**Servo motor with planetary gearbox for machine tool feed axes**

**Who and why**
- The buyer builds machine tools and calls off 3,000 units a year under a framework contract.
- It keeps spare motors and spare gearboxes apart, so both need standard faces.

**Performance**
- Motor: 2 N·m at 3,000 rpm, 630 W, frame size 96 mm. Reduction 5:1.
- Output: 9.7 N·m rated, 48.5 N·m peak, 600 rpm.
- 3 kN across the middle of the output shaft.
- Output bearings: 20,000 h at that load and rated speed.
- Backlash: at most 6 arcmin.
- Position known at switch-on over 700 output turns.

**Interfaces**
- Machine: bore 70 H7, four M6 on an 85 mm circle, room for a 76 mm square flange.
- Driven hub: bore 22, 36 long, key 6 x 6 x 32, M8 end screw. It stops 20 mm ahead of the mounting face.
- Motor face: pilot 80, four M6 on a 100 mm circle, plain shaft 19 x 40.
- Inverter: 400 V mains, 600 V link, 1.7 A continuous, 7.7 A peak.
- Two M23 sockets on top, facing the output.

**Limits**
- At most 420 mm long, 140 mm high and 11 kg.
- IP65 in coolant mist at up to 40 °C, without a fan.
- Every touchable metal part earthed, to IEC 60034-1.
- A motor change must not open the gearbox's oil. No oil changes.

**Price**
- At most 1,100 euros each.

**Maker**
- A precision engineering works that builds motors and gears.
- It can't finish gear teeth after heat treatment.
- Assembly is by hand, one fitter to a bench.

---

## What the feed axis asks of each shaft

The peak of 48.5 N·m at 5:1 and 97% efficiency needs 10 N·m from the motor. Without losses, the gearbox body must hold back 5 x 10 - 10 = 40 N·m. The 3 kN side load acts 18 mm in front of the shaft's shoulder and sizes the output bearings. The motor change and the oil rule shape the joint between motor and gears.

## Three choices that set the layout

| Question | Chosen | Alternative | Why it loses |
|---|---|---|---|
| How does the motor drive the sun? | Clamp hub with its own bearing and seal | Sun on the motor shaft | Shorter, but pulling the motor opens the oil |
| What carries the side load? | Two tapered roller bearings 28 x 52 x 16 | Deep-groove balls, 28 x 52 | With C about 12.5 kN at 5 kN they last under 500 h |
| Where are the ring's teeth? | In a ring of its own | In the housing | A 46 mm bearing shoulder blocks a broach; teeth cut blind cost more |

Gearbox and motor stand in line: output shaft, gears, 24 mm input housing, 21 mm adapter plate, motor, encoder. The overall length is 395 mm.

## Five to one in a single stage

A sun of 24 teeth, three planets of 36 and a ring of 96 give 1 + 96/24 = 5. At module 0.6 the planets orbit at 18 mm. Spur teeth put no thrust on the hub bearing and are cheaper to cut.

At peak, each planet takes 10 / 0.0072 / 3 = 463 N from the sun, and its pin carries twice that, 926 N. Treated as a central load over the 12.5 mm window, this bends the 8 mm pin with at most 58 MPa.

Teeth can't be finished after hardening. Sun and planets are therefore hobbed 0.075% small, to grow to size in the quench. The ring avoids the problem: it is broached from tube already tempered to 30 HRC and not quenched again. It is pressed 0.08 tight into its seat. That closes the teeth by 0.06 on the diameter, so they are broached that much larger.

Each mesh has 0.016 of tooth play and the needles have 0.01. At the output that makes (0.016 + 0.01) / 18 rad, or 5 arcmin.

The housing is steel. In aluminium, 60 K of warming would take 11e-6 x 63 x 60 = 0.04 off the ring's 0.08 press fit.

## Holding 3 kN on a 22 mm shaft

The bearings sit back to back with a 24 mm spacer between the cones. Their load centres are 49 mm apart, the front one 32 mm behind the load. The front bearing carries 3 x 81 / 49 = 4.96 kN. With C = 39 kN, (39 / 4.96)^(10/3) gives about 970 million turns, or 27,000 h at 600 rpm, with the preload's share still to be checked.

An 8 mm spacer would save 16 mm of length and about 0.4 kg. But with the load centres 33 mm apart, the front bearing would carry 3 x 65 / 33 = 5.9 kN and last only 15,000 h of the 20,000. No larger cup passes the 52 mm seal bore, so the life has to come from the spacing.

The shaft is weakest at its two relief grooves: 3,000 x 25 / 1,426 = 53 MPa of bending behind the nut's thread, and slightly less at the shoulder. There the peak torque adds 48,500 / 1,979 = 25 MPa of shear, which makes 67 MPa together. Carrier and shaft are one forging, so no joint between them carries the output torque. At peak the key bears with 4,410 N / (2.5 x 26) = 68 MPa.

A ring nut clamps cones and spacer solid, so preload depends on the spacer's ground length and not on the fitter's feel. The nut's rim is also the seal's track.

## A motor that comes off dry

The sun is pressed into the clamp hub, which one M5 screw closes on the plain motor shaft. A 6905 bearing and a lip seal stay with the gearbox. The hub's bore has 0.025 of clearance, so the shaft slides in. A 10 mm hole on each side of the adapter gives a key access.

At the loosest fits I estimate that the clamp holds 44 N·m and the sun's press fit 25, against 10, and the ring's fit 72 against 40. All three are to be tested.

## Two newton metres without a fan

The motor has four poles, 18 slots and a 50 mm stack of 0.5 mm sheets. Eighteen coils of 55 turns should give about 1.48 N·m/A, so 10 N·m takes 6.8 A of the 7.7 available. At 1.7 A the 0.63 mm wire carries 5.5 A/mm²; the temperature is to be tested. The two magnet rows are staggered by 5 degrees, half the 10 degree cogging period. The running gap is 0.5 mm.

The front bearing, a 6204, is bonded and held by circlips. The rear one, a 6202, floats against a wave spring as the shaft warms.

Two dowels, 110 mm apart, stand out of each end of the stack. Each shield takes one in a round hole and the other in a slot 0.6 longer than wide. The slot absorbs scatter in the dowels' distance and still clocks the shield.

## Materials and how each piece is made

The price aim decides the shields and cover. At 3,000 a year a die pays, and it forms recesses and bosses in one shot, with the tie screws' nuts cast in. The mass limit favours aluminium behind the gear housing.

| Pieces | Material | Process | What it asks of the shape |
|---|---|---|---|
| Gear housing | C45 | Forged, turned, milled, ground | Ring and cup seats ground in one holding |
| Carrier shaft | 42CrMo4 | Forged, turned, milled, ground | Relief grooves |
| Ring gear | 42CrMo4, tempered | Turned, broached, ground | Teeth right through |
| Sun, planets | 16MnCr5 | Turned, hobbed, case hardened, ground | Room for the hob to run out |
| Planet pins | 100Cr6 | Turned, hardened, centreless ground | Plain cylinder |
| Preload nut, clamp hub | 42CrMo4 | Turned, milled, locally hardened, ground | Smooth seal track |
| Cone spacer, motor shaft | C45 | Turned, ground | Parallel faces; centres in the shaft |
| Input housing, adapter plate | 6061-T6 | Turned and milled; milled | The adapter's two centring bores cut in one set-up |
| Shields, encoder cover | A380 | Die cast, machined | Draft, even walls |
| Stator and rotor sheets | M400-50A | Stamped | Locating holes |
| Balance plates | 6061-T6 | Turned | Plain disc |
| Gasket; rating plate | NBR; stainless 304 | Die cut; laser cut | Flat |

Encoder, sockets, bearings, seals, magnets, wire and screws are bought. The encoder counts 4,096 motor turns, or 819 at the output.

## Leads and earth

Power and signal have a socket each. The leads of the winding and of its temperature sensor each end in a keyed connector, with loops that let one fitter hold the rear shield 70 mm off while joining them. Earth runs from the socket to a screw in the rear shield, through serrated washers and tie screws to the front shield, and through the tight front dowels into the stack.

## Order of assembly and service

1. Weld, wind and impregnate the stator; build and balance the rotor.
2. Fit the rotor in the front shield, lower the stator over it, join the plugs and close the rear shield. Fit encoder and cover.
3. Slide the planets into the carrier and press in their pins. Fit the rear cone and the spacer.
4. Press cups and ring into the housing. Add the carrier, front cone, nut and seal.
5. Add the input housing with hub and sun, fill with oil, then fit the adapter and the motor.

To change a motor, pull an access plug, loosen the clamp screw and remove four bolts.

## Check against the brief

| Target | Verdict |
|---|---|
| Motor and output ratings | Ratio 5:1 met; torque and warming to be tested |
| 3 kN side load | Shaft strength met: 53 MPa of bending, or about 110 with the notch, against an endurance limit near 250; 67 MPa with peak torque at the shoulder, where the keyway ends 0.4 mm short of the groove, or about 200 even at a notch factor of 3 |
| 20,000 h | 27,000 h calculated at steady 600 rpm, before preload; the preload's share to be checked |
| Backlash 6 arcmin | 5 calculated at nominal sizes, which leaves 0.005 mm at the planet pins for all scatter; tolerances to be worked out, then tested |
| 700 turns | Met, 819 |
| Machine, hub, motor and socket faces | Met: pilot 70 g6, 6.6 mm holes on 85, flange 76; shaft 22 x 36 with key and M8, shoulder 20 ahead; motor pilot 80, holes on 100, shaft 19 x 40; both M23 sockets on top, facing the output |
| Inverter's current | 2 / 1.48 = 1.35 A estimated at rated torque, 6.8 A estimated at peak; to be tested |
| 420 long, 140 high | Met: 395 and 126, with the dust cap on |
| 11 kg | 10.0 estimated; to be weighed |
| IP65, earth | To be tested; earth to the encoder cover, sockets and gearbox isn't shown yet, and needs bare seats under their screws, and flange bolts and washers without paint |
| Motor change, no oil changes | Oil stays closed: met; oil life to be tested |
| 1,100 euros | Not costed, so open until parts and hours are priced; served by spur teeth, the broached ring and the die castings |

Two weak spots remain. Gears that leave the quench out of round are found only by the backlash and drag test; trial batches must show the quench's scatter before release. Tooth roots reach an estimated 400 MPa at peak, so the peak needs an endurance test.

design.py (build123d, millimetres) builds the pieces and their assembly, and ends with product, the parts list, where each made piece names the folder of its shop programs. Its other words: bodies: what moves as one, the first standing still; joins: how the copies of a body hold; joints: a tree, each at 0 in the pose drawn; couples: gears, screws, belts and cables; cables: drawn only; order: each copy with the way it comes from, and how far; show: about six seconds of the product at work; stands: false if it is held, hung or bolted down; mounted: what a wall, door or bench holds; part_of: the larger machine; carries: the load of its use; yearly: how many are made in a year; spec: the ratings, loads, sizes and flows of such a product; drives: what moves each axis. Part 1 of 3:

FILE: design.py
"""Servo gearmotor: a four-pole 96 mm servo motor with a 5:1 planetary gearbox.

Round pieces are built about their own z axis, z rising toward the encoder and y up.
Turned outlines are lists of (diameter, z), from the output end rearward.
"""
import math

from build123d import *


# ---------------------------------------------------------------- main sizes
FRAME, FRAME_CORNERS = 96, 120  # over the flats, over the cut corners
AXIS_HEIGHT = FRAME / 2
FRONT_L, REAR_L, COVER_L, GASKET_T = 53, 66, 54.5, 0.5
SHEET_T, SHEETS = 0.5, 100
STACK_L = SHEET_T * SHEETS
ADAPTER_L, INPUT_L, HOUSING_L = 21, 24, 70
SHOULDER = 20  # from the output flange to the output shaft's shoulder

# Stations along the axis; the motor's flange face is 0.
X_ADAPTER = -ADAPTER_L
X_INPUT = X_ADAPTER - INPUT_L
X_HOUSING = X_INPUT - HOUSING_L
X_CARRIER = X_HOUSING - SHOULDER
X_STACK = FRONT_L
X_REAR = X_STACK + STACK_L
X_GASKET = X_REAR + REAR_L
X_COVER = X_GASKET + GASKET_T

# Fits, on the diameter, and stock on castings.
K6, SLIDE, PRESS = 0.01, 0.02, 0.04
STOCK, GATE_STOCK = 0.5, 0.8
DRAFT_OUT, DRAFT_IN, DRAFT_BOSS, DRAFT_PIN = 0.6, 1.3, 2, 4  # degrees

# ---------------------------------------------------------------- planetary stage
MODULE, PRESSURE_ANGLE, THINNING = 0.6, 20, 0.008  # with 0.01 of play in the needles, the output has 5 arcmin of backlash
QUENCH_GROWTH = 0.00075  # sun and planets are drawn hardened, and are hobbed smaller by this share
SUN_TEETH, PLANET_TEETH, PLANETS = 24, 36, 3
RING_TEETH = SUN_TEETH + 2 * PLANET_TEETH
RATIO = 1 + RING_TEETH / SUN_TEETH
ORBIT = MODULE * (SUN_TEETH + PLANET_TEETH) / 2
PLANET_W, PLANET_BORE, TOOTH_LEAD = 11.3, 11.005, 0.5
PIN_D, PIN_HOLE_D, PIN_FLOOR, PIN_VENT_D, PIN_LEAD = 8, 7.97, 1, 4, 0.4
CAGE, THRUST_D, THRUST_T = (8.005, 11, 10), 14, 1  # needle cage K 8x11x10, shim ring DIN 988
THRUST_SEAT_D, THRUST_SEAT = THRUST_D + 0.2, 0.5  # each washer lies greased in a seat of the planet, which centres it for the pin
SUN_W, SUN_SHANK_D, SUN_SHANK_L = 13.5, 12, 8.5
RING_D, RING_W = 63, 12.5
RING_PRESS, RING_CLOSURE = 0.08, 0.06  # on the diameter: the fit that carries the ring's torque, and how far it draws the teeth in
RING_TIP_D, RING_ROOT_D = (MODULE * (RING_TEETH + k) + RING_CLOSURE for k in (-2, 2.5))

# ---------------------------------------------------------------- output bearings and their nut; z = 0 is the shaft's shoulder
TAPER_BEARING, CUP_W = (28, 52, 16), 12  # 320/28 X, the largest that passes the seal's bore
CONE_SEAT_D, CUP_SEAT_D = TAPER_BEARING[0] + 0.025, TAPER_BEARING[1] - 0.03  # tight fits
SPACER = (TAPER_BEARING[0] + 0.1, 35, 24)  # ground to each gauged pair for 0.02 of preload; the nut clamps cones and spacer with 90 Nm
OUT_SEAL = (40, 52, 7)  # DIN 3760
NUT_THREAD, NUT_PITCH, NUT_THREAD_L, NUT_PILOT_D = 26, 1, 6.5, CONE_SEAT_D + 0.025
NUT_L, NUT_SETBACK = 10, 0.5  # the nut stays behind the shoulder, also on the widest bearings
NUT_PCD, NUT_HOLE_D, NUT_HOLE_DEPTH, NUT_TURN = 31, 3, 4, 27
CONE_SPAN = (NUT_SETBACK + NUT_L, NUT_SETBACK + NUT_L + 2 * TAPER_BEARING[2] + SPACER[2])
NUT_OUTSIDE = [(OUT_SEAL[0] - 3.2, 0), (OUT_SEAL[0], 2.6), (OUT_SEAL[0], NUT_L - 0.5), (OUT_SEAL[0] - 1, NUT_L)]
NUT_PILOT = [(NUT_PILOT_D, NUT_THREAD_L), (NUT_PILOT_D, NUT_L - 0.3), (NUT_PILOT_D + 0.6, NUT_L)]
NUT_BORE = [(NUT_THREAD + 0.4, 0), (NUT_THREAD, 0.2), (NUT_THREAD, NUT_THREAD_L), *NUT_PILOT]
SPACER_OUTSIDE = [(SPACER[1] - 0.6, 0), (SPACER[1], 0.3), (SPACER[1], SPACER[2] - 0.3), (SPACER[1] - 0.6, SPACER[2])]
SPACER_BORE = [(SPACER[0] + 0.6, 0), (SPACER[0], 0.3), (SPACER[0], SPACER[2] - 0.3), (SPACER[0] + 0.6, SPACER[2])]

# ---------------------------------------------------------------- gear housing; z = 0 is the mounting face
PILOT_D, PILOT_L = 70, 18
PILOT_FIT_D = PILOT_D - SLIDE  # 70 g6
PILOT_RELIEF = (PILOT_D - 0.6, -2, 2)  # diameter, start, width
OUT_FLANGE, OUT_FLANGE_T, OUT_FLANGE_R = 76, 7, 4
OUT_PCD, OUT_HOLE_D = 85, 6.6
NECK_D, BARREL_D = 72, 79
COLLAR_D = NECK_D + 0.4  # an ISO 7089 washer for M6 lies flat beside it
COLLAR_END, NECK_END, BARREL_START = 13, 42, 47
CUP_SHOULDER_D, CUP_SHOULDER = 46, (CONE_SPAN[0] + TAPER_BEARING[2] - SHOULDER, CONE_SPAN[1] - TAPER_BEARING[2] - SHOULDER)
CUP_SEAT_END = CUP_SHOULDER[1] + CUP_W
OUT_SEAL_BORE, OUT_SEAL_END = OUT_SEAL[1] + 0.04, -10.5  # H8, which the front cup passes freely
CARRIER_ROOM_D, RING_Z = 55, 52.5
JOINT_PCD, JOINT_ANGLES, JOINT_THREAD = 71, (-15, 15), 8  # eight M4
HOUSING_NOSE = [(PILOT_D - 3, -PILOT_L), (PILOT_FIT_D, -PILOT_L + 1.5), (PILOT_FIT_D, 0)]
HOUSING_BODY = [(COLLAR_D, OUT_FLANGE_T), (COLLAR_D, COLLAR_END), (NECK_D, COLLAR_END + 0.3), (NECK_D, NECK_END),
                (BARREL_D, BARREL_START), (BARREL_D, HOUSING_L - 0.4), (BARREL_D - 0.8, HOUSING_L)]
HOUSING_FRONT_BORE = [(OUT_SEAL[1] + 1, -PILOT_L), (OUT_SEAL_BORE, -PILOT_L + 1), (OUT_SEAL_BORE, OUT_SEAL_END),
                      (CUP_SEAT_D, OUT_SEAL_END + 0.3), (CUP_SEAT_D, CUP_SHOULDER[0]), (CUP_SHOULDER_D, CUP_SHOULDER[0])]
HOUSING_REAR_BORE = [(CUP_SHOULDER_D, CUP_SHOULDER[1]), (CUP_SEAT_D, CUP_SHOULDER[1]), (CUP_SEAT_D, CUP_SEAT_END),
                     (CUP_SEAT_D + 1, CUP_SEAT_END + 1), (CARRIER_ROOM_D, CUP_SEAT_END + 1), (CARRIER_ROOM_D, RING_Z),
                     (RING_D, RING_Z), (RING_D, HOUSING_L - 1), (RING_D + 0.8, HOUSING_L)]

# ---------------------------------------------------------------- carrier shaft; z = 0 is the shoulder
OUT_D, OUT_L, OUT_THREAD, SHOULDER_D = 22, 36, 19, 24.8  # 22 k6 x 36, centre hole DIN 332 with M8
KEY_W, KEY_L, KEY_DEPTH, KEYWAY_W = 6, 32, 3.5, 5.98  # DIN 6885 A, in a P9 keyway
KEY_TURN = 155  # the key's angle from straight up
RELIEF_R, THREAD_END = 1, 6
RELIEFS = [(OUT_D - 0.4, -RELIEF_R), (NUT_THREAD - 1.6, THREAD_END + RELIEF_R)]  # round grooves at the shoulder and behind the thread: floor, middle
CARRIER_D, CARRIER_SPAN, CARRIER_BORE = 52, (CONE_SPAN[1], 89), 22
WINDOW_SPAN, WINDOW_W, WINDOW_R, WINDOW_FLOOR, WINDOW_LEAD = (72.5, 85), 27, 3.5, 4, 0.7
WINDOW_MID = sum(WINDOW_SPAN) / 2
WINDOW_ANGLES = [90 + k * 360 / PLANETS for k in range(PLANETS)]
CARRIER_SHANK = [(OUT_D - 2, -OUT_L), (OUT_D + K6, -OUT_L + 1), (OUT_D + K6, 0), (SHOULDER_D, 0), (NUT_THREAD, 0.6), (NUT_THREAD, THREAD_END + 2 * RELIEF_R),
                 (CONE_SEAT_D - 0.6, THREAD_END + 2 * RELIEF_R), (CONE_SEAT_D, THREAD_END + 2 * RELIEF_R + 0.4), (CONE_SEAT_D, CARRIER_SPAN[0]),
                 (CARRIER_D - 1, CARRIER_SPAN[0]), (CARRIER_D, CARRIER_SPAN[0] + 0.5)]
# The flanks of this waist lead the planets into their windows
CARRIER_WAIST = [(CARRIER_D, WINDOW_SPAN[0] - WINDOW_LEAD - 0.2), (CARRIER_D - 2 * WINDOW_LEAD, WINDOW_SPAN[0] + 0.2),
                 (CARRIER_D - 2 * WINDOW_LEAD, WINDOW_SPAN[1] - 0.2), (CARRIER_D, WINDOW_SPAN[1] + WINDOW_LEAD + 0.2)]
CARRIER_HEAD = [(CARRIER_D, CARRIER_SPAN[1] - 0.5), (CARRIER_D - 1, CARRIER_SPAN[1])]
CARRIER_POCKET = [(CARRIER_BORE, WINDOW_SPAN[0] - 1.5), (CARRIER_BORE, CARRIER_SPAN[1] - 0.5), (CARRIER_BORE + 1, CARRIER_SPAN[1])]
PIN_L = CARRIER_SPAN[1] - CARRIER_SPAN[0] - PIN_FLOOR
TAPE_SPAN, TAPE_T = (-29, -10), 0.3

# ---------------------------------------------------------------- input housing; z = 0 is the joint to the gear housing
INPUT_D, INPUT_PLATE_CORNERS = 80, 108
POCKET_SPAN, POCKET_FLOOR, POCKET_FLAT, POCKET_R = (4, 17), 30, 10, 14
FLANGE_EDGE_R, FLANGE_EDGE_START, FLANGE_EDGE_RUN = 1.5, 12, 3  # the square flange's front edge is round between the lands
SPIGOT_D, SPIGOT_L, SPIGOT_BORE = RING_D, 4.5, 54
HUB_BEARING, HUB_BEARING_Z = (25, 42, 9), 4  # 6905
HUB_SEAT_D = HUB_BEARING[1] + SLIDE  # H7: the bearing follows the motor's shaft, and an O-ring keeps it from creeping
CREEP_CORD, CREEP_GROOVE_W = 1.5, 2
HUB_CREEP_GROOVE = (HUB_BEARING[1] + 2.5, HUB_BEARING_Z + (HUB_BEARING[2] - CREEP_GROOVE_W) / 2, CREEP_GROOVE_W)
HUB_SEAL, HUB_SHOULDER_D = (28, 40, 7), 37  # DIN 3760
REGISTER_D, REGISTER_BORE, REGISTER_L = 50, 45, 2.5
SPIGOT_CORD, SPIGOT_GROOVE = 1.5, (SPIGOT_D - 2.3, -3, 2)
HUB_BORE_GROOVE = (44.5, HUB_BEARING_Z - 1.85, 1.85)  # DIN 472
JOINT_SEAT = 18.5
ADAPTER_PCD, ADAPTER_ANGLE = 68, 33  # four M5
FILL_Z, FILL_D, FILL_SEAT, FILL_FLOOR, DUCT_D = 9.5, 11, 37, 25, 3
OIL_PLUG, FILL_THREAD = (8, 1, 8), 9.5  # DIN 906: thread, pitch, length
INPUT_FRONT = [(SPIGOT_D - 1, -SPIGOT_L), (SPIGOT_D - SLIDE, -SPIGOT_L + 0.6), (SPIGOT_D - SLIDE, 0),
               (INPUT_D - 0.6, 0), (INPUT_D, 0.3), (INPUT_D, POCKET_SPAN[1])]
INPUT_REGISTER = [(REGISTER_D - SLIDE, INPUT_L), (REGISTER_D - SLIDE, INPUT_L + REGISTER_L - 0.5), (REGISTER_D - 1, INPUT_L + REGISTER_L)]
INPUT_FRONT_BORE = [(SPIGOT_BORE, -SPIGOT_L), (SPIGOT_BORE, 0), (HUB_SEAT_D + 1, 0), (HUB_SEAT_D, 0.5),
                    (HUB_SEAT_D, HUB_BEARING_Z + HUB_BEARING[2]), (HUB_SHOULDER_D, HUB_BEARING_Z + HUB_BEARING[2])]
INPUT_REAR_BORE = [(HUB_SHOULDER_D, INPUT_L - HUB_SEAL[2]), (HUB_SEAL[1], INPUT_L - HUB_SEAL[2]), (HUB_SEAL[1], INPUT_L - 0.8),
                   (HUB_SEAL[1] + 0.8, INPUT_L), (REGISTER_BORE, INPUT_L), (REGISTER_BORE, INPUT_L + REGISTER_L)]

# ---------------------------------------------------------------- adapter plate; z = 0 is its front face
ADAPTER_W, ADAPTER_CORNERS = 90, 117
MOTOR_PILOT_D, MOTOR_PILOT_L, MOTOR_PCD, MOTOR_HOLE_D = 80, 3, 100, 7  # IEC flange: pilot 80 j6, holes on 100
ADAPTER_RECESS, ADAPTER_SEAT, ADAPTER_THREAD = 4, 9.5, 12
CLAMP_X, CLAMP_OFFSET, ACCESS_D = -12.5, 13, 10
PLUG_D, PLUG_T, PLUG_L, PLUG_GRIP = 16, 1.5, 7, 0.2

# ---------------------------------------------------------------- clamp hub; z = 0 is its nose
HUB_SETBACK = 0.5  # the nose stays clear of the planets when the motor's shaft has pushed the hub forward
X_HUB = X_CARRIER + WINDOW_SPAN[1] + HUB_SETBACK
MOTOR_D, MOTOR_L, MOTOR_THREAD = 19, 40, 16  # 19 k6 x 40, centre hole DIN 332 with M6
HUB_BORE_D = MOTOR_D + 0.035  # 19 F7: the shaft still slides in once the bearing is pressed on
HUB_L, HUB_NOSE_D, HUB_NOSE_L, HUB_FLOOR, CLAMP_D, CLAMP_START = 43.5, 20, 5.5, 8.5, 40, 30.5
SLIT_W, CLAMP_SEAT = 1.2, 7
BALANCE_FLAT, BALANCE_ANGLE = 16.5, -74  # this flat takes off as much as the slits and the screw's seat do on the other side
CLAMP_Z = CLAMP_X - X_HUB
HUB_COLLAR = X_INPUT + HUB_BEARING_Z + HUB_BEARING[2] - X_HUB
HUB_GROOVE = (24.3, HUB_COLLAR - HUB_BEARING[2] - 1.3, 1.3)  # snap ring SW 25: it has no lugs, and turns clear of those of the ring in the bore
HUB_OUTSIDE = [(HUB_NOSE_D - 1, 0), (HUB_NOSE_D, 0.5), (HUB_NOSE_D, HUB_NOSE_L), (HUB_BEARING[0] - 0.6, HUB_NOSE_L),
               (HUB_BEARING[0] + K6, HUB_NOSE_L + 0.3), (HUB_BEARING[0] + K6, HUB_COLLAR), (HUB_SEAL[0] - 0.8, HUB_COLLAR),
               (HUB_SEAL[0], HUB_COLLAR + 1), (HUB_SEAL[0], CLAMP_START), (CLAMP_D - 1, CLAMP_START), (CLAMP_D, CLAMP_START + 0.5),
               (CLAMP_D, HUB_L - 0.5), (CLAMP_D - 1, HUB_L)]
HUB_BORE = [(SUN_SHANK_D + 1, 0), (SUN_SHANK_D, 0.5), (SUN_SHANK_D, HUB_FLOOR), (HUB_BORE_D, HUB_FLOOR),
            (HUB_BORE_D, HUB_L - 0.5), (MOTOR_D + 1, HUB_L)]

# ---------------------------------------------------------------- front shield; z = 0 is the flange face
RECESS_FLOOR, RECESS_R, RECESS_FLARE, RECESS_SPAN = 41.8, 18.5, 48, (10, 41)  # the floor leaves room for a ring spanner
SPOT_D, SPOT_AT, LUG_R = 41, 64.3, 27.8  # the bolt seats, and the lugs as they stand inside
WALL, FRONT_WALL, RIB_T = 4, 5, 3
FRONT_BEARING, FRONT_BEARING_Z = (20, 47, 14), 4  # 6204
FRONT_HUB_D, FRONT_HUB_END, FRONT_LIP_D, FRONT_PILOT_BORE = 56, 22, 41, 72
FRONT_BORE_GROOVE = (49.5, FRONT_BEARING_Z - 1.85, 1.85)  # DIN 472
FRONT_SEAT_D, FRONT_SEAT_END = FRONT_BEARING[1] + SLIDE, FRONT_BEARING_Z + FRONT_BEARING[2]  # H7, with retaining compound, which holds when warm
FRONT_SEAT = [(FRONT_SEAT_D + 1, 0), (FRONT_SEAT_D, 0.5), (FRONT_SEAT_D, FRONT_SEAT_END)]
FRONT_PILOT = [(MOTOR_PILOT_D - 1, -MOTOR_PILOT_L), (MOTOR_PILOT_D - SLIDE, -MOTOR_PILOT_L + 0.5), (MOTOR_PILOT_D - SLIDE, 0)]
TIE_PCD, TIE_HOLE_D, TIE_NUT = 102, 5.5, (5, 8, 4.7)  # M5: thread, flats, height
NUT_PIN_D = 6  # the core pin's shoulder covers the nut's countersink, and keeps the melt from the thread
RECESS_BLEND, RECESS_EDGE_R, FLANGE_CHAMFER = 1.5, 0.8, 0.8
DOWEL_D, DOWEL_L, DOWEL_DEPTH, DOWEL_BOSS_D, DOWEL_AT = 4, 16, 7, 7, [(44, 33), (-44, -33)]
DOWEL_OUT = 5  # two dowels stand so far out of each end of the stack
DOWEL_TRAVEL = 0.6  # each shield takes the first dowel in a round hole, and the second in a slot so much longer than wide
DOWEL_ANGLE = math.degrees(math.atan2(DOWEL_AT[0][1], DOWEL_AT[0][0]))  # of the line through both dowels
CORING_D, CORING_L, CORING_AT, CORING_FLOOR, LEAD_PIN_D = 6, 6, (48, 8.5), 3.5, 2.6  # blind holes that thin the corners

# ---------------------------------------------------------------- stator
STATOR_BORE, SLOTS, TOOTH_W, SLOT_MOUTH, SLOT_LIP, SLOT_TOP, SLOT_BOTTOM, SLOT_R = 50, 18, 4.2, 2.2, 26, 26.5, 39, 1.5
SLOT_PITCH = 360 / SLOTS
SEAM_W, SEAM_DEPTH, BEAD_W, BEAD_H = 7, 1.5, 5, 1.1  # the weld in each corner
LINER_T, LINER_CUFF, WEDGE_T, WEDGE_LAP = 0.25, 3, 0.35, 3
COIL_PITCH, LAYER_SPLIT, HEAD_STRAIGHT, HEAD_RISE, HEAD_NOSE = 4, 33.7, 4, 13, 4.5
HEAD_H = HEAD_STRAIGHT + HEAD_RISE + HEAD_NOSE
FRONT_HEAD_R, REAR_HEAD_R = 37.2, SLOT_BOTTOM - LINER_T  # the front head is formed inward, 2 clear of the shield's lugs
LAYER_GAP, TAPE_GAP = 0.6, 0.25
LINK_D, LINK_H = 1.4, 3.2  # sleeved links between the coils, and their height over the rear head
LACING_W, LACING_T, LACED_H = 2, 0.3, HEAD_H + LINK_H + LINK_D / 2
SENSOR, SENSOR_R = (3, 2, 2), 33.6
# Each phase runs from its lead through six coils to the star point; its links keep to a radius of their own.
PHASES = {29.6: (5, 4, 0, 14, 13, 9), 31.4: (6, 2, 1, 15, 11, 10), 35.8: (7, 3, 17, 16, 12, 8)}
# The single coils lie under the opposite poles to the pairs, and are connected the other way round; the phases then stand 120 degrees apart.
REVERSED = (0, 3, 6, 9, 12, 15)
PHASE_ENDS = [k for k in range(SLOTS) if not any(k in coils and (k + 1) % SLOTS in coils for coils in PHASES.values())]
# The winding's leads end in two headers on the rear head: poles, pitch, angle, and the way round in which the plug leaves.
POWER_HEADER, SENSOR_HEADER = (3, 4.2, 190, 1), (2, 3, 10, -1)
CONNECTOR_R, CONNECTOR_L, CONNECTOR_T, CONNECTOR_WALL, PLUG_NOSE = 33.2, 22, 6, 0.8, 8

# ---------------------------------------------------------------- rotor; z = 0 is the shaft's shoulder
POLES, CORE_D, CORE_BORE, MAGNET_T, MAGNET_ARC, BANDAGE_T = 4, 42, 22, 3, 70, 0.5
STAGGER = 360 / math.lcm(SLOTS, POLES) / 2  # half a cogging period between the two rows of magnets
CORE_PIN_D, CORE_PIN_R, CORE_PIN_HOLE_D = 3, 15.5, 3.05  # the poles lie half the stagger off the two pins, and the rear half of the sheets is turned over
MAGNET_RIB, MAGNET_PLAY = (0.8, 1.2), 0.25  # a rib on each side of each magnet: height, width; degrees of play
ROTOR_D = CORE_D + 2 * MAGNET_T
BALANCE_T, SHAFT_COLLAR_D, SHAFT_REAR_D = 3, 26, 20
REAR_BEARING, REAR_BEARING_Z = (15, 35, 11), 49  # 6202; z in the rear shield
X_REAR_BEARING, X_SHAFT_END = X_REAR + REAR_BEARING_Z, X_GASKET - 1
CORE_SPAN = (X_STACK - BALANCE_T, X_REAR + BALANCE_T)
SHAFT_GROOVE = (19, FRONT_BEARING_Z - 1.3, 1.3)  # DIN 471
CONE_D, CONE_TAPER, CONE_SEAT_L, CONE_THREAD = 9.25, 0.1, 12, 28  # encoder taper 1:10, with M5 behind it
SHAFT_FRONT = [(MOTOR_D - 2, -MOTOR_L), (MOTOR_D + K6, -MOTOR_L + 1), (MOTOR_D + K6, 0), (FRONT_BEARING[0] + K6, 0.8),
               (FRONT_BEARING[0] + K6, FRONT_SEAT_END), (SHAFT_COLLAR_D - 0.6, FRONT_SEAT_END), (SHAFT_COLLAR_D, FRONT_SEAT_END + 0.3)]
SHAFT_REAR = [(SHAFT_COLLAR_D, CORE_SPAN[0]), (CORE_BORE + PRESS, CORE_SPAN[0]), (CORE_BORE + PRESS, CORE_SPAN[1]),
              (SHAFT_REAR_D, CORE_SPAN[1] + 3), (SHAFT_REAR_D, X_REAR_BEARING), (REAR_BEARING[0] + K6, X_REAR_BEARING),
              (REAR_BEARING[0] + K6, X_SHAFT_END - 1), (REAR_BEARING[0] - 1, X_SHAFT_END)]
SHAFT_CONE = [(CONE_D - CONE_TAPER * CONE_SEAT_L, X_SHAFT_END - CONE_SEAT_L), (CONE_D, X_SHAFT_END)]

# ---------------------------------------------------------------- rear shield; z = 0 is the face on the stack
REAR_FLOOR = REAR_L - WALL
REAR_HUB_D, REAR_HUB_START, REAR_LIP_D = 43, 48, 26
REAR_SEAT_D = REAR_BEARING[1] + SLIDE  # the bearing floats as the shaft warms
REAR_SEAT = [(REAR_SEAT_D + 1, REAR_HUB_START), (REAR_SEAT_D, REAR_HUB_START + 0.5), (REAR_SEAT_D, REAR_FLOOR)]
REAR_CREEP_GROOVE = (REAR_BEARING[1] + 2.5, REAR_BEARING_Z + (REAR_BEARING[2] - CREEP_GROOVE_W) / 2, CREEP_GROOVE_W)
ENCODER_SEAT_D, ENCODER_RING_D, ENCODER_RING_L = 65, 72, 16
ENCODER_SEAT = [(ENCODER_SEAT_D, REAR_L + 1), (ENCODER_SEAT_D, REAR_L + ENCODER_RING_L - 0.5), (ENCODER_SEAT_D + 1, REAR_L + ENCODER_RING_L)]
TIE_SEAT, TIE_WELL_D, TIE_BOSS_D, BOSS_D, BOSS_START = 58, 9.5, 15, 7.5, 53
TIE_WASHER = (5.3, 9, 0.6)  # serrated, on a bare spot face
PAD_START, PAD_T, EARTH_AT, EARTH_Z, EARTH_THREAD = 36, 7, (-31, 0), 52, 8
LEAD_AT, LEAD_HOLE_D = (22.5, 35), 8  # the encoder's plug passes it end first
PAD_CORING = [(-29.5, 42), (29.5, 42)]  # blind holes that thin the pad's corners
SOCKET_Z, SOCKET_Y, SOCKET_HOLE_D, SOCKET_PITCH = 52.5, 24, 14, 19.8
SOCKET_THREAD, SOCKET_DRILL, RIVET_L, RIVET_BOSS_D = 4.3, 5.1, 4, 8  # blind, so that no water passes
PLATE, PLATE_Z, RIVET_Y, RIVET_D = (26.5, 72, 0.46), 14.5, 33, 2

# ---------------------------------------------------------------- encoder cover; z = 0 is its mouth
COVER_W, COVER_CORNERS, COVER_WALL, COVER_EDGE = 95, 119, 2.8, 1.5
COVER_PITCH, COVER_SEAT, COVER_WELL_D, COVER_BOSS_D, COVER_HOLE_D, COVER_THREAD = (79, 36), 8, 8, 12.5, 4.5, 9

# ---------------------------------------------------------------- bought units
FOOT, FOOT_T, SOCKET_W, SOCKET_H, BARREL_H, SOCKET_NOSE = 25, 2.5, 24, 29, 16.5, 32  # angle socket M23 x 1
INSERT_D, INSERT_BACK, CONTACT_R, CONTACT_TAIL = 18.5, 14, 4.8, 11
CAP_D, CAP_L = 26, 18
ENCODER_D, ENCODER_L, ENCODER_CLAMP_L, ENCODER_CONE_OUT, ENCODER_SHAFT_L = 56, 42, 15, 13, 35
X_ENCODER, ENCODER_HUB_D = X_GASKET + 1, 63.6
ENCODER_PLUG, HEADER_H, HEADER_R, HEADER_TURN = (12.5, 4, 5.5), 2.5, 15, 59
GEAR_LABEL, GEAR_LABEL_Z, SERIAL_LABEL, LABEL_T = (13, 66), 55.5, (12, 40), 0.1


# ================================================================ sketches and holes
def slope(degrees):
    return math.tan(math.radians(degrees))


def polar(radius, degrees):
    return radius * math.cos(math.radians(degrees)), radius * math.sin(math.radians(degrees))


def four(pitch_circle, first=45):
    return [polar(pitch_circle / 2, first + 90 * k) for k in range(4)]


def corners(width, height):
    return [(a * width / 2, b * height / 2) for a, b in ((1, 1), (-1, 1), (-1, -1), (1, -1))]


def section(outside, bore=None):
    """Half section of a round piece; without a bore it is closed along the axis."""
    bore = bore or [(0, outside[0][1]), (0, outside[-1][1])]
    with BuildSketch(Plane.XZ) as half:
        Polygon(*[(d / 2, z) for d, z in [*outside, *bore[::-1]]], align=None)
    return half.sketch


def band(inner, outer, z, width):
    """Half section of a plain ring or groove."""
    return section([(outer, z), (outer, z + width)], [(inner, z), (inner, z + width)])


def round_groove(floor, middle, radius):
    """Half section of a groove with a full radius at its floor."""
    with BuildSketch(Plane.XZ) as half, Locations((floor / 2, middle)):
        SlotOverall(6 * radius, 2 * radius, align=(Align.MIN, Align.CENTER))
    return half.sketch


def octagon(flats, over_corners, z=0, radius=0):
    with BuildSketch(Plane.XY.offset(z)) as outline:
        Rectangle(flats, flats)
        Rectangle(over_corners, over_corners, rotation=45, mode=Mode.INTERSECT)
        if radius:
            fillet(outline.vertices(), radius)
    return outline.sketch


def post(d, z0, z1, draft):
    """A drafted boss or core pin: d across at z0, and wider toward z1."""
    with BuildPart() as cone:
        revolve(section([(d, z0), (d + 2 * abs(z1 - z0) * slope(draft), z1)]), Axis.Z)
    return cone.part


def drilled(d, depth, point=140):
    """A blind hole from z = 0 downward, with the drill's point."""
    with BuildPart() as hole:
        revolve(section([(d, -depth), (d, 0)], [(0, -depth - d / 2 / slope(point / 2)), (0, 0)]), Axis.Z)
    return hole.part


COARSE = {3: 0.5, 4: 0.7, 5: 0.8, 6: 1, 8: 1.25}
TAP_DRILL = {3: 2.5, 4: 3.3, 5: 4.2, 6: 5, 8: 6.8}


def drill_depth(size, thread):
    return thread + 3 * COARSE[size]


def tapped(size, thread, depth=None):
    """A blind metric thread from z = 0 downward."""
    with BuildPart() as hole:
        add(drilled(TAP_DRILL[size], depth or drill_depth(size, thread)))
        Cylinder(size / 2, thread, align=(Align.CENTER, Align.CENTER, Align.MAX))
    return hole.part


def facing_front(z):
    return Plane((0, 0, z), x_dir=(1, 0, 0), z_dir=(0, 0, -1))


def on_top(y):
    """A plane on top of a piece: its x is the piece's x, and its y the piece's -z."""
    return Plane((0, y, 0), x_dir=(1, 0, 0), z_dir=(0, 1, 0))


def flank(teeth, inner, outer, thinning):
    """One involute flank from inner to outer radius, as (radius, degrees from the tooth's middle)."""
    alpha, pitch_d = math.radians(PRESSURE_ANGLE), MODULE * teeth
    base = pitch_d / 2 * math.cos(alpha)
    start = max(inner + 0.3 * MODULE, base)
    radii = [start + (outer - start) * (k / 4) ** 1.5 for k in range(5)]
    rolled = [math.acos(min(base / r, 1)) for r in radii]
    half = (math.pi * MODULE / 2 - thinning) / pitch_d + math.tan(alpha) - alpha
    return [(r, math.degrees(half - math.tan(a) + a)) for r, a in zip(radii, rolled)]


def toothed(teeth, inner, outer, thinning, z=0):
    """A spur gear's outline, with round roots and a tooth on +x."""
    side, step = flank(teeth, inner, outer, thinning), 360 / teeth
    foot, tip = side[0], side[-1]
    with BuildSketch(Plane.XY.offset(z)) as outline:
        with BuildLine():
            for middle in (k * step for k in range(teeth)):
                for way in (-1, 1):
                    Spline([polar(r, middle + way * a) for r, a in side])
                ThreePointArc(polar(outer, middle - tip[1]), polar(outer, middle), polar(outer, middle + tip[1]))
                ThreePointArc(polar(foot[0], middle + foot[1]), polar(inner, middle + step / 2), polar(foot[0], middle + step - foot[1]))
        make_face()
    return outline.sketch


def tip_d(teeth):
    return MODULE * (teeth + 2)


def spur(teeth):
    """Teeth a little longer than the blank that trims them."""
    return toothed(teeth, MODULE * (teeth - 2.5) / 2, tip_d(teeth) / 2 + 0.05, THINNING)


# ================================================================ gearbox
JOINT_SCREWS = [at for angle in JOINT_ANGLES for at in four(JOINT_PCD, angle)]


def make_gear_housing():
    with BuildPart() as housing:
        revolve(section([*HOUSING_NOSE, (COLLAR_D, 0), *HOUSING_BODY[1:]]), Axis.Z)
        with BuildSketch():
            RectangleRounded(OUT_FLANGE, OUT_FLANGE, OUT_FLANGE_R)
            with Locations(four(OUT_PCD)):
                Circle(OUT_HOLE_D / 2, mode=Mode.SUBTRACT)
        extrude(amount=OUT_FLANGE_T)
        revolve(section(HOUSING_FRONT_BORE + HOUSING_REAR_BORE), Axis.Z, mode=Mode.SUBTRACT)
        revolve(band(PILOT_RELIEF[0], COLLAR_D, *PILOT_RELIEF[1:]), Axis.Z, mode=Mode.SUBTRACT)
        with Locations((0, 0, HOUSING_L)), Locations(JOINT_SCREWS):
            add(tapped(4, JOINT_THREAD), mode=Mode.SUBTRACT)
    return housing.part


RING_THINNING = THINNING + RING_CLOSURE * slope(PRESSURE_ANGLE)
RING_OUTSIDE = [(RING_D - 0.8, 0), (RING_D + RING_PRESS, 0.8), (RING_D + RING_PRESS, RING_W - 0.3), (RING_D - 0.6, RING_W)]
RING_INSIDE = [(RING_TIP_D, 0), (RING_TIP_D, RING_W - 1.5 * TOOTH_LEAD), (RING_TIP_D + 3 * TOOTH_LEAD, RING_W)]


def make_ring_gear():
    """Drawn as it is broached; pressing it into the housing brings its teeth to size"""
    with BuildPart() as ring:
        revolve(section(RING_OUTSIDE, RING_INSIDE), Axis.Z)
        extrude(toothed(RING_TEETH, RING_TIP_D / 2 - 0.2, RING_ROOT_D / 2, -RING_THINNING), RING_W, dir=(0, 0, 1), mode=Mode.SUBTRACT)
    return ring.part


CENTRE_D = {6: 9.6, 8: 12.2}  # DIN 332 centre holes: the mouth of the 60 degree cone


def centre_hole(size, thread):
    with BuildPart() as hole:
        add(tapped(size, thread))
        revolve(section([(size, -(CENTRE_D[size] - size) / 2 / slope(30)), (CENTRE_D[size], 0)]), Axis.Z)
    return hole.part


def make_carrier_shaft():
    with BuildPart() as carrier:
        revolve(section(CARRIER_SHANK + CARRIER_WAIST + CARRIER_HEAD), Axis.Z)
        for floor, middle in RELIEFS:
            revolve(round_groove(floor, middle, RELIEF_R), Axis.Z, mode=Mode.SUBTRACT)
        revolve(section(CARRIER_POCKET), Axis.Z, mode=Mode.SUBTRACT)
        with Locations(facing_front(-OUT_L)):
            add(centre_hole(8, OUT_THREAD), mode=Mode.SUBTRACT)
        with BuildSketch(on_top(OUT_D / 2 - KEY_DEPTH)), Locations((0, OUT_L / 2)):
            SlotOverall(KEY_L, KEYWAY_W, rotation=90)
        extrude(amount=KEY_W, mode=Mode.SUBTRACT)
        for angle in WINDOW_ANGLES:
            with BuildSketch(Plane((*polar(WINDOW_FLOOR, angle), WINDOW_MID), x_dir=(0, 0, 1), z_dir=(*polar(1, angle), 0))):
                RectangleRounded(WINDOW_SPAN[1] - WINDOW_SPAN[0], WINDOW_W, WINDOW_R)
            extrude(amount=CARRIER_D / 2, mode=Mode.SUBTRACT)
        with Locations((0, 0, CARRIER_SPAN[1])), Locations([polar(ORBIT, a) for a in WINDOW_ANGLES]):
            CounterSinkHole(PIN_HOLE_D / 2, PIN_HOLE_D / 2 + PIN_LEAD, PIN_L, 90)
            Hole(PIN_VENT_D / 2, PIN_L + PIN_FLOOR)
    return carrier.part


def make_preload_nut():
    with BuildPart() as nut:
        revolve(section(NUT_OUTSIDE, NUT_BORE), Axis.Z)
        with Locations(facing_front(0)), Locations(four(NUT_PCD, 0)):
            add(drilled(NUT_HOLE_D, NUT_HOLE_DEPTH), mode=Mode.SUBTRACT)
    return nut.part


def make_cone_spacer():
    with BuildPart() as spacer:
        revolve(section(SPACER_OUTSIDE, SPACER_BORE), Axis.Z)
    return spacer.part


PLANET_TIP, SUN_TIP = tip_d(PLANET_TEETH), tip_d(SUN_TEETH)
PLANET_OUTSIDE = [(PLANET_TIP - 2 * TOOTH_LEAD, 0), (PLANET_TIP, TOOTH_LEAD), (PLANET_TIP, PLANET_W - TOOTH_LEAD), (PLANET_TIP - 2 * TOOTH_LEAD, PLANET_W)]
PLANET_MOUTH = [(THRUST_SEAT_D, 0), (THRUST_SEAT_D, THRUST_SEAT), (PLANET_BORE + 0.6, THRUST_SEAT), (PLANET_BORE, THRUST_SEAT + 0.3)]
PLANET_INSIDE = [*PLANET_MOUTH, *[(d, PLANET_W - z) for d, z in PLANET_MOUTH[::-1]]]


def make_planet():
    with BuildPart() as planet:
        extrude(spur(PLANET_TEETH), PLANET_W, dir=(0, 0, 1))
        revolve(section(PLANET_OUTSIDE, PLANET_INSIDE), Axis.Z, mode=Mode.INTERSECT)
    return planet.part


PIN_OUTSIDE = [(PIN_D - 1.4, 0), (PIN_D, 1.2), (PIN_D, PIN_L - 0.3), (PIN_D - 0.6, PIN_L)]
X_PIN = X_CARRIER + CARRIER_SPAN[1] - PIN_L


def make_planet_pin():
    """It is plain, and goes in at any angle; oil reaches the needles past the washers."""
    with BuildPart() as pin:
        revolve(section(PIN_OUTSIDE), Axis.Z)
    return pin.part


SUN_BLANK = [(SUN_TIP - 4 * TOOTH_LEAD, 0), (SUN_TIP, 2 * TOOTH_LEAD), (SUN_TIP, SUN_W)]
SUN_SHANK = [(SUN_SHANK_D + PRESS, SUN_W), (SUN_SHANK_D + PRESS, SUN_W + SUN_SHANK_L - 0.8), (SUN_SHANK_D - 0.6, SUN_W + SUN_SHANK_L)]


def make_sun():
    with BuildPart() as sun:
        extrude(spur(SUN_TEETH), SUN_W, dir=(0, 0, 1))
        revolve(section(SUN_BLANK), Axis.Z, mode=Mode.INTERSECT)
        revolve(section(SUN_SHANK), Axis.Z)
    return sun.part


def make_clamp_hub():
    with BuildPart() as hub:
        revolve(section(HUB_OUTSIDE, HUB_BORE), Axis.Z)
        revolve(band(HUB_GROOVE[0], CLAMP_D, *HUB_GROOVE[1:]), Axis.Z, mode=Mode.SUBTRACT)
        # A cross slit frees the upper half of the collar, and a long slit parts it into two jaws
        with Locations((0, 0, CLAMP_START)):
            Box(2 * CLAMP_D, CLAMP_D, SLIT_W, align=(Align.CENTER, Align.MIN, Align.MIN), mode=Mode.SUBTRACT)
            Box(SLIT_W, CLAMP_D, HUB_L, align=(Align.CENTER, Align.MIN, Align.MIN), mode=Mode.SUBTRACT)
        for d, x0, x1 in ((9.5, -CLAMP_D, -CLAMP_SEAT), (5.5, -CLAMP_SEAT, 0), (5, 0, CLAMP_D)):
            with BuildSketch(Plane.YZ.offset(x0)), Locations((CLAMP_OFFSET, CLAMP_Z)):
                Circle(d / 2)
            extrude(amount=x1 - x0, mode=Mode.SUBTRACT)
        with Locations(Rot(0, 0, BALANCE_ANGLE)), Locations((BALANCE_FLAT, 0, CLAMP_START)):
            Box(CLAMP_D, CLAMP_D, HUB_L, align=(Align.MIN, Align.CENTER, Align.MIN), mode=Mode.SUBTRACT)
    return hub.part


def square_flange():
    """Its front edge is round from land to land, and the round runs out beside each land."""
    front, r, run = POCKET_SPAN[1], FLANGE_EDGE_R, FLANGE_EDGE_RUN
    with BuildPart() as run_out:
        Cylinder(run, r, align=(Align.CENTER, Align.CENTER, Align.MIN))
        with Locations((0, 0, r)):
            Torus(run + 0.01, r + 0.02, mode=Mode.SUBTRACT)
    with BuildPart() as flange:
        extrude(octagon(INPUT_D, INPUT_PLATE_CORNERS, front), INPUT_L - front)
        fillet(flange.faces().sort_by(Axis.Z)[0].edges(), r)
        with BuildSketch(Plane.XY.offset(front)):
            Rectangle(INPUT_D, 2 * FLANGE_EDGE_START)
            Rectangle(2 * FLANGE_EDGE_START, INPUT_D)
        extrude(amount=r)
        with Locations((0, 0, front)), PolarLocations(INPUT_D / 2 + run - r, 4), Locations((0, FLANGE_EDGE_START), (0, -FLANGE_EDGE_START)):
            add(run_out.part, mode=Mode.SUBTRACT)
    return flange.part


def make_input_housing():
    with BuildPart() as housing:
        revolve(section([*INPUT_FRONT, (REGISTER_D - SLIDE, POCKET_SPAN[1]), *INPUT_REGISTER]), Axis.Z)
        add(square_flange())
        # Four pockets between the round and the square flange
        with BuildSketch(Plane.XY.offset(POCKET_SPAN[0])), PolarLocations(POCKET_FLOOR + POCKET_R, 4, 45):
            SlotCenterToCenter(POCKET_FLAT, 2 * POCKET_R, rotation=90)
        extrude(amount=POCKET_SPAN[1] - POCKET_SPAN[0], mode=Mode.SUBTRACT)
        revolve(section(INPUT_FRONT_BORE + INPUT_REAR_BORE), Axis.Z, mode=Mode.SUBTRACT)
        revolve(band(SPIGOT_GROOVE[0], INPUT_D, *SPIGOT_GROOVE[1:]), Axis.Z, mode=Mode.SUBTRACT)
        for groove in (HUB_BORE_GROOVE, HUB_CREEP_GROOVE):
            revolve(band(HUB_SHOULDER_D, *groove), Axis.Z, mode=Mode.SUBTRACT)
        with Locations((0, 0, INPUT_L)):
            with Locations(JOINT_SCREWS):
                CounterBoreHole(4.5 / 2, 8 / 2, INPUT_L - JOINT_SEAT, depth=INPUT_L)
            with Locations(four(ADAPTER_PCD, ADAPTER_ANGLE)):
                Cylinder(5 / 2, INPUT_L - POCKET_SPAN[1], align=(Align.CENTER, Align.CENTER, Align.MAX), mode=Mode.SUBTRACT)
        # Oil filler on top, and its duct to the gear room
        with Locations(on_top(FILL_SEAT)), Locations((0, -FILL_Z)):
            Cylinder(FILL_D / 2, FILL_D, align=(Align.CENTER, Align.CENTER, Align.MIN), mode=Mode.SUBTRACT)
            Cylinder(OIL_PLUG[0] / 2, FILL_THREAD, align=(Align.CENTER, Align.CENTER, Align.MAX), mode=Mode.SUBTRACT)
            add(drilled(OIL_PLUG[0] - OIL_PLUG[1], FILL_SEAT - FILL_FLOOR), mode=Mode.SUBTRACT)
        with Locations(facing_front(0)), Locations((0, -FILL_FLOOR)):
            add(drilled(DUCT_D, FILL_Z), mode=Mode.SUBTRACT)
    return housing.part


ADAPTER_BORE = [(REGISTER_D + 1, 0), (REGISTER_D, 0.5), (REGISTER_D, ADAPTER_L - ADAPTER_RECESS), (MOTOR_PILOT_D, ADAPTER_L - ADAPTER_RECESS),
                (MOTOR_PILOT_D, ADAPTER_L - 0.5), (MOTOR_PILOT_D + 1, ADAPTER_L)]
ACCESS_Z = CLAMP_X - X_ADAPTER

def make_adapter_plate():
    with BuildPart() as plate:
        extrude(octagon(ADAPTER_W, ADAPTER_CORNERS), ADAPTER_L)
        chamfer([edge for face in plate.faces().filter_by(Axis.Z) for edge in face.edges()], 0.5)
        revolve(section(ADAPTER_BORE), Axis.Z, mode=Mode.SUBTRACT)
        with Locations((0, 0, ADAPTER_L)):
            with Locations(four(MOTOR_PCD)):
                add(tapped(6, ADAPTER_THREAD), mode=Mode.SUBTRACT)
            with Locations(four(ADAPTER_PCD, ADAPTER_ANGLE)):
                CounterBoreHole(5.5 / 2, 9.5 / 2, ADAPTER_L - ADAPTER_SEAT, depth=ADAPTER_L)
        # The key reaches the clamp screw from either side
        for side in (-1, 1):
            with BuildSketch(Plane.YZ), Locations((-side * CLAMP_OFFSET, ACCESS_Z)):
                Circle(ACCESS_D / 2)
            extrude(amount=side * ADAPTER_W, mode=Mode.SUBTRACT)
    return plate.part


# ================================================================ motor
def front_room():
    """For the front winding head."""
    end = FRONT_L + GATE_STOCK
    with BuildPart() as room:
        with BuildSketch(Plane.XY.offset(end)) as outline:
            Rectangle(FRAME - 2 * WALL, FRAME - 2 * WALL)
            with Locations(corners(FRAME, FRAME)):
                Circle(LUG_R, mode=Mode.SUBTRACT)
            fillet(outline.vertices(), 3)
        extrude(amount=end - FRONT_WALL, dir=(0, 0, -1), taper=DRAFT_IN)
        fillet(room.faces().sort_by(Axis.Z)[0].edges(), 1)
        add(post(FRONT_HUB_D, FRONT_HUB_END, FRONT_WALL, DRAFT_BOSS), mode=Mode.SUBTRACT)
        add(ribs(FRAME, FRONT_WALL, FRONT_SEAT_END), mode=Mode.SUBTRACT)
    return room.part


def corner_recess():
    """Room for a flange bolt, in the frame's corner on +x; its sides and ends open outward by the slides' draft."""
    apex, rise = RECESS_FLOOR + RECESS_R - RECESS_R / math.sin(math.radians(RECESS_FLARE)), slope(DRAFT_BOSS)
    outer, nut = FRAME_CORNERS / 2, TIE_PCD / 2 - TIE_NUT[1] / 2 - 1
    with BuildPart() as recess:
        with BuildSketch(Plane.XZ):
            Polygon(*[(u, RECESS_SPAN[0] + 0.2 + (outer - u) * rise) for u in (0, FRAME)], *[(u, RECESS_SPAN[1] + (u - nut) * rise) for u in (FRAME, 0)], align=None)
        extrude(amount=FRAME, both=True)
        with BuildSketch() as outline:
            Polygon((apex, 0), *[(FRAME, side * (FRAME - apex) * slope(RECESS_FLARE)) for side in (-1, 1)], align=None)
            fillet(outline.vertices().sort_by(Axis.X)[0], RECESS_R)
        extrude(amount=FRONT_L, mode=Mode.INTERSECT)
        lug = recess.faces().sort_by(Axis.Z)[-1]
        fillet([edge for edge in lug.edges() if edge.center().X < FRAME - 1], RECESS_BLEND)
    return recess.part


def ribs(length, floor, top):
    """A cross of drafted ribs that stands on z = floor."""
    with BuildPart() as cross:
        with BuildSketch(Plane.XY.offset(top)):
            Rectangle(length, RIB_T)
            Rectangle(RIB_T, length)
        extrude(amount=abs(top - floor), dir=(0, 0, math.copysign(1, floor - top)), taper=-DRAFT_BOSS)
    return cross.part


def dowel_slot(width, z):
    """It points at the other dowel: its flanks clock the shield, and its length takes up the dowels' distance."""
    with BuildSketch(Plane.XY.offset(z)) as slot, Locations(DOWEL_AT[1]):
        SlotCenterToCenter(DOWEL_TRAVEL, width, rotation=DOWEL_ANGLE)
    return slot.sketch


def front_shield_casting():
    end = FRONT_L + GATE_STOCK
    with BuildPart() as casting:
        extrude(octagon(FRAME, FRAME_CORNERS, -STOCK, 1.5), end + STOCK)
        chamfer(casting.faces().sort_by(Axis.Z)[0].edges(), FLANGE_CHAMFER + STOCK)
        with PolarLocations(0, 4, 45):
            add(corner_recess(), mode=Mode.SUBTRACT)
        rims = casting.edges().filter_by(Axis.Z).filter_by_position(Axis.Z, *RECESS_SPAN)
        fillet([edge for edge in rims if max(abs(edge.center().X), abs(edge.center().Y)) > FRAME / 2 - 0.01], RECESS_EDGE_R)
        add(post(MOTOR_PILOT_D + 2 * STOCK, -MOTOR_PILOT_L - STOCK, -STOCK, DRAFT_BOSS))
        add(front_room(), mode=Mode.SUBTRACT)
        with BuildSketch(Plane.XY.offset(-STOCK)), PolarLocations(CORING_AT[0], 4, 45), Locations((0, CORING_AT[1]), (0, -CORING_AT[1])):
            SlotCenterToCenter(CORING_L, CORING_D)
        extrude(amount=RECESS_SPAN[0] - CORING_FLOOR + STOCK, taper=DRAFT_PIN, mode=Mode.SUBTRACT)
        with PolarLocations(CORING_AT[0] - 1, 4, 45), Locations((0, CORING_AT[1]), (0, -CORING_AT[1])):
            add(post(CORING_D - 0.8, RECESS_SPAN[1] + CORING_FLOOR, end, DRAFT_PIN), mode=Mode.SUBTRACT)
        with Locations([(a * u, b * v) for u, v in (DOWEL_AT[0], DOWEL_AT[0][::-1]) for a in (-1, 1) for b in (-1, 1)]):
            add(post(LEAD_PIN_D, FRONT_L - DOWEL_DEPTH + 0.5, end, DRAFT_PIN), mode=Mode.SUBTRACT)
        with Locations(four(MOTOR_PCD)):
            add(post(MOTOR_HOLE_D - 1.6, RECESS_SPAN[0] - 1.5, -STOCK, DRAFT_PIN), mode=Mode.SUBTRACT)
        add(post(FRONT_PILOT_BORE, 0, -MOTOR_PILOT_L - STOCK, 5), mode=Mode.SUBTRACT)
        add(post(FRONT_BEARING[1] - 1.6, FRONT_SEAT_END - STOCK, 0, DRAFT_BOSS), mode=Mode.SUBTRACT)
        add(post(FRONT_LIP_D, FRONT_SEAT_END - STOCK, FRONT_HUB_END, DRAFT_PIN), mode=Mode.SUBTRACT)
        # The tie screws' nuts are cast in, flush with the lugs
        with Locations(four(TIE_PCD)):
            add(post(NUT_PIN_D, RECESS_SPAN[1] + TIE_NUT[2], end, DRAFT_PIN), mode=Mode.SUBTRACT)
        with BuildSketch(Plane.XY.offset(RECESS_SPAN[1])), PolarLocations(TIE_PCD / 2, 4, 45):
            RegularPolygon(TIE_NUT[1] / 2, 6, major_radius=False)
        extrude(amount=TIE_NUT[2], mode=Mode.SUBTRACT)
    return casting.part


def make_front_shield():
    beyond = 2 * FRAME
    with BuildPart() as shield:
        add(front_shield_casting())
        revolve(section([*FRONT_PILOT, (beyond, 0), (beyond, FRONT_L)]), Axis.Z, mode=Mode.INTERSECT)
        revolve(section(FRONT_SEAT), Axis.Z, mode=Mode.SUBTRACT)
        revolve(band(FRONT_LIP_D, *FRONT_BORE_GROOVE), Axis.Z, mode=Mode.SUBTRACT)
        with BuildSketch(Plane.XY.offset(RECESS_SPAN[0])), PolarLocations(SPOT_AT, 4, 45):
            Circle(SPOT_D / 2)
        extrude(amount=2, mode=Mode.SUBTRACT)
        with BuildSketch(), Locations(four(MOTOR_PCD)):
            Circle(MOTOR_HOLE_D / 2)
        extrude(amount=RECESS_SPAN[0], mode=Mode.SUBTRACT)
        with Locations((0, 0, FRONT_L)), Locations(DOWEL_AT[0]):
            add(drilled(DOWEL_D - SLIDE, DOWEL_DEPTH), mode=Mode.SUBTRACT)
        extrude(dowel_slot(DOWEL_D - SLIDE, FRONT_L), -DOWEL_DEPTH, mode=Mode.SUBTRACT)
    return shield.part


def slot_half(u, inset=0):
    """Half the width of a slot at u from the axis, between teeth with parallel sides."""
    return u * slope(SLOT_PITCH / 2) - (TOOTH_W / 2 + inset) / math.cos(math.radians(SLOT_PITCH / 2))


def slot_outline(side, radius):
    """A slot on +x from the points of its upper side, with a round bottom."""
    with BuildSketch() as slot:
        Polygon(*[(u, -v) for u, v in side], *side[::-1], align=None)
        if radius:
            fillet(slot.vertices().group_by(Axis.X)[-1], radius)
    return slot.sketch


SLOT_SIDE = [(STATOR_BORE / 2 - 1, SLOT_MOUTH / 2), (SLOT_LIP, SLOT_MOUTH / 2), (SLOT_TOP, slot_half(SLOT_TOP)), (SLOT_BOTTOM, slot_half(SLOT_BOTTOM))]
COIL_TOP = SLOT_TOP + WEDGE_T
SHEET_DOWEL_D = DOWEL_D - PRESS  # the dowels bite the bare punched edges, and so earth the stack


def stator_outline():
    edge = FRAME_CORNERS / 2  # the weld's bead in each corner groove is drawn as part of the sheets
    with BuildSketch() as seam:
        with BuildLine():
            Polyline((edge - SEAM_DEPTH, BEAD_W / 2), (edge, SEAM_W / 2), (edge + 1, 0), (edge, -SEAM_W / 2), (edge - SEAM_DEPTH, -BEAD_W / 2))
            ThreePointArc((edge - SEAM_DEPTH, -BEAD_W / 2), (edge - SEAM_DEPTH + BEAD_H, 0), (edge - SEAM_DEPTH, BEAD_W / 2))
        make_face()
    with BuildSketch() as outline:
        add(octagon(FRAME, FRAME_CORNERS))
        with PolarLocations(0, 4, 45):
            add(seam.sketch, mode=Mode.SUBTRACT)
    return outline.sketch


def make_stator_lamination():
    with BuildPart() as sheet:
        with BuildSketch():
            add(stator_outline())
            Circle(STATOR_BORE / 2, mode=Mode.SUBTRACT)
            with PolarLocations(0, SLOTS):
                add(slot_outline(SLOT_SIDE, SLOT_R), mode=Mode.SUBTRACT)
            with Locations(four(TIE_PCD)):
                Circle(TIE_HOLE_D / 2, mode=Mode.SUBTRACT)
            with Locations(DOWEL_AT):
                Circle(SHEET_DOWEL_D / 2, mode=Mode.SUBTRACT)
        extrude(amount=SHEET_T)
    return sheet.part


CORE_PINS = [(side * CORE_PIN_R, 0) for side in (-1, 1)]


def rotor_outline():
    high, wide = MAGNET_RIB
    with BuildSketch() as outline:
        Circle(CORE_D / 2)
        for side in (-1, 1):
            with PolarLocations(CORE_D / 2, POLES, STAGGER / 2 + side * (MAGNET_ARC / 2 + MAGNET_PLAY)), Locations((0, side * wide / 2)):
                Rectangle(2 * high, wide)
    return outline.sketch


def make_rotor_lamination():
    with BuildPart() as sheet:
        with BuildSketch():
            add(rotor_outline())
            Circle(CORE_BORE / 2, mode=Mode.SUBTRACT)
            with Locations(CORE_PINS):
                Circle(CORE_PIN_HOLE_D / 2, mode=Mode.SUBTRACT)
        extrude(amount=SHEET_T)
    return sheet.part


BALANCE_OUTSIDE = [(ROTOR_D - 0.6, 0), (ROTOR_D, 0.3), (ROTOR_D, BALANCE_T - 0.3), (ROTOR_D - 0.6, BALANCE_T)]
BALANCE_BORE_D = CORE_BORE - 0.03  # still tight at 130 C
BALANCE_BORE = [(BALANCE_BORE_D + 1, 0), (BALANCE_BORE_D, 0.5), (BALANCE_BORE_D, BALANCE_T)]


def make_balance_plate():
    with BuildPart() as plate:
        revolve(section(BALANCE_OUTSIDE, BALANCE_BORE), Axis.Z)
    return plate.part


def make_motor_shaft():
    with BuildPart() as shaft:
        revolve(section(SHAFT_FRONT + SHAFT_REAR), Axis.Z)
        revolve(band(SHAFT_GROOVE[0], SHAFT_COLLAR_D, *SHAFT_GROOVE[1:]), Axis.Z, mode=Mode.SUBTRACT)
        revolve(section(SHAFT_CONE), Axis.Z, mode=Mode.SUBTRACT)
        with Locations(facing_front(-MOTOR_L)):
            add(centre_hole(6, MOTOR_THREAD), mode=Mode.SUBTRACT)
        with Locations((0, 0, X_SHAFT_END)):
            add(tapped(5, CONE_THREAD), mode=Mode.SUBTRACT)
    return shaft.part


def rear_outline(z):
    """The top stays level for the sockets and the plate; the seven other faces have draft."""
    inset = z * slope(DRAFT_OUT)
    with BuildSketch(Plane.XY.offset(z)) as outline:
        with Locations((0, inset / 2)):
            Rectangle(FRAME - 2 * inset, FRAME - inset)
        Rectangle(FRAME_CORNERS - 2 * inset, FRAME_CORNERS - 2 * inset, rotation=45, mode=Mode.INTERSECT)
        fillet(outline.vertices(), 1.5)
    return outline.sketch


def hollow(flats, over_corners, bosses, boss_d, floor):
    """The drafted room in a shell, from its mouth to its floor, round the bosses that run along its wall."""
    with BuildPart() as room:
        with BuildSketch(Plane.XY.offset(-GATE_STOCK)) as outline:
            add(octagon(flats, over_corners))
            with Locations(bosses):
                Circle(boss_d / 2, mode=Mode.SUBTRACT)
            fillet(outline.vertices(), 2.8)
        extrude(amount=floor + GATE_STOCK, taper=DRAFT_IN)
        fillet(room.faces().sort_by(Axis.Z)[-1].edges(), 1)
    return room.part


def rear_room():
    """For the rear winding head and the leads."""
    top, wall = FRAME / 2, WALL - 0.7
    with BuildPart() as room:
        add(hollow(FRAME - 2 * wall, FRAME_CORNERS - 2 * wall, DOWEL_AT, DOWEL_BOSS_D, REAR_FLOOR))
        with BuildSketch(Plane.YZ):
            Polygon((top - PAD_T + 0.6, PAD_START), (top, PAD_START), (top, REAR_FLOOR), (top - PAD_T, REAR_FLOOR), align=None)
        extrude(amount=FRAME, both=True, mode=Mode.SUBTRACT)
        with Locations([(side * RIVET_Y, top - 1.7) for side in (-1, 1)]):
            add(post(RIVET_BOSS_D, PLATE_Z - RIVET_BOSS_D / 2, PAD_START, DRAFT_IN), mode=Mode.SUBTRACT)
        add(post(REAR_HUB_D, REAR_HUB_START - STOCK, REAR_FLOOR, 3), mode=Mode.SUBTRACT)
        add(ribs(FRAME, REAR_FLOOR, BOSS_START + 1), mode=Mode.SUBTRACT)
        with Locations(EARTH_AT):
            add(post(BOSS_D, EARTH_Z - STOCK, REAR_FLOOR, 3), mode=Mode.SUBTRACT)
        # The bosses for the tie screws and the cover's screws run out into the walls
        for x, y in four(TIE_PCD):
            with BuildSketch(Plane.XY.offset(BOSS_START)), Locations((x + math.copysign(TIE_BOSS_D / 2, x), y + math.copysign(TIE_BOSS_D / 2, y))):
                RectangleRounded(2 * TIE_BOSS_D, 2 * TIE_BOSS_D, TIE_BOSS_D / 2)
            extrude(amount=REAR_FLOOR - BOSS_START, taper=-3, mode=Mode.SUBTRACT)
        for x, y in corners(*COVER_PITCH):
            with BuildSketch(Plane.XY.offset(BOSS_START)), Locations((x + math.copysign(BOSS_D, x), y)):
                SlotCenterToCenter(2 * BOSS_D, BOSS_D)
            extrude(amount=REAR_FLOOR - BOSS_START, taper=-3, mode=Mode.SUBTRACT)
    return room.part


def socket_hole():
    with BuildPart() as hole, Locations(on_top(FRAME / 2)):
        add(post(SOCKET_HOLE_D - 0.5, -PAD_T - 0.5, 0, DRAFT_PIN))
    return hole.part
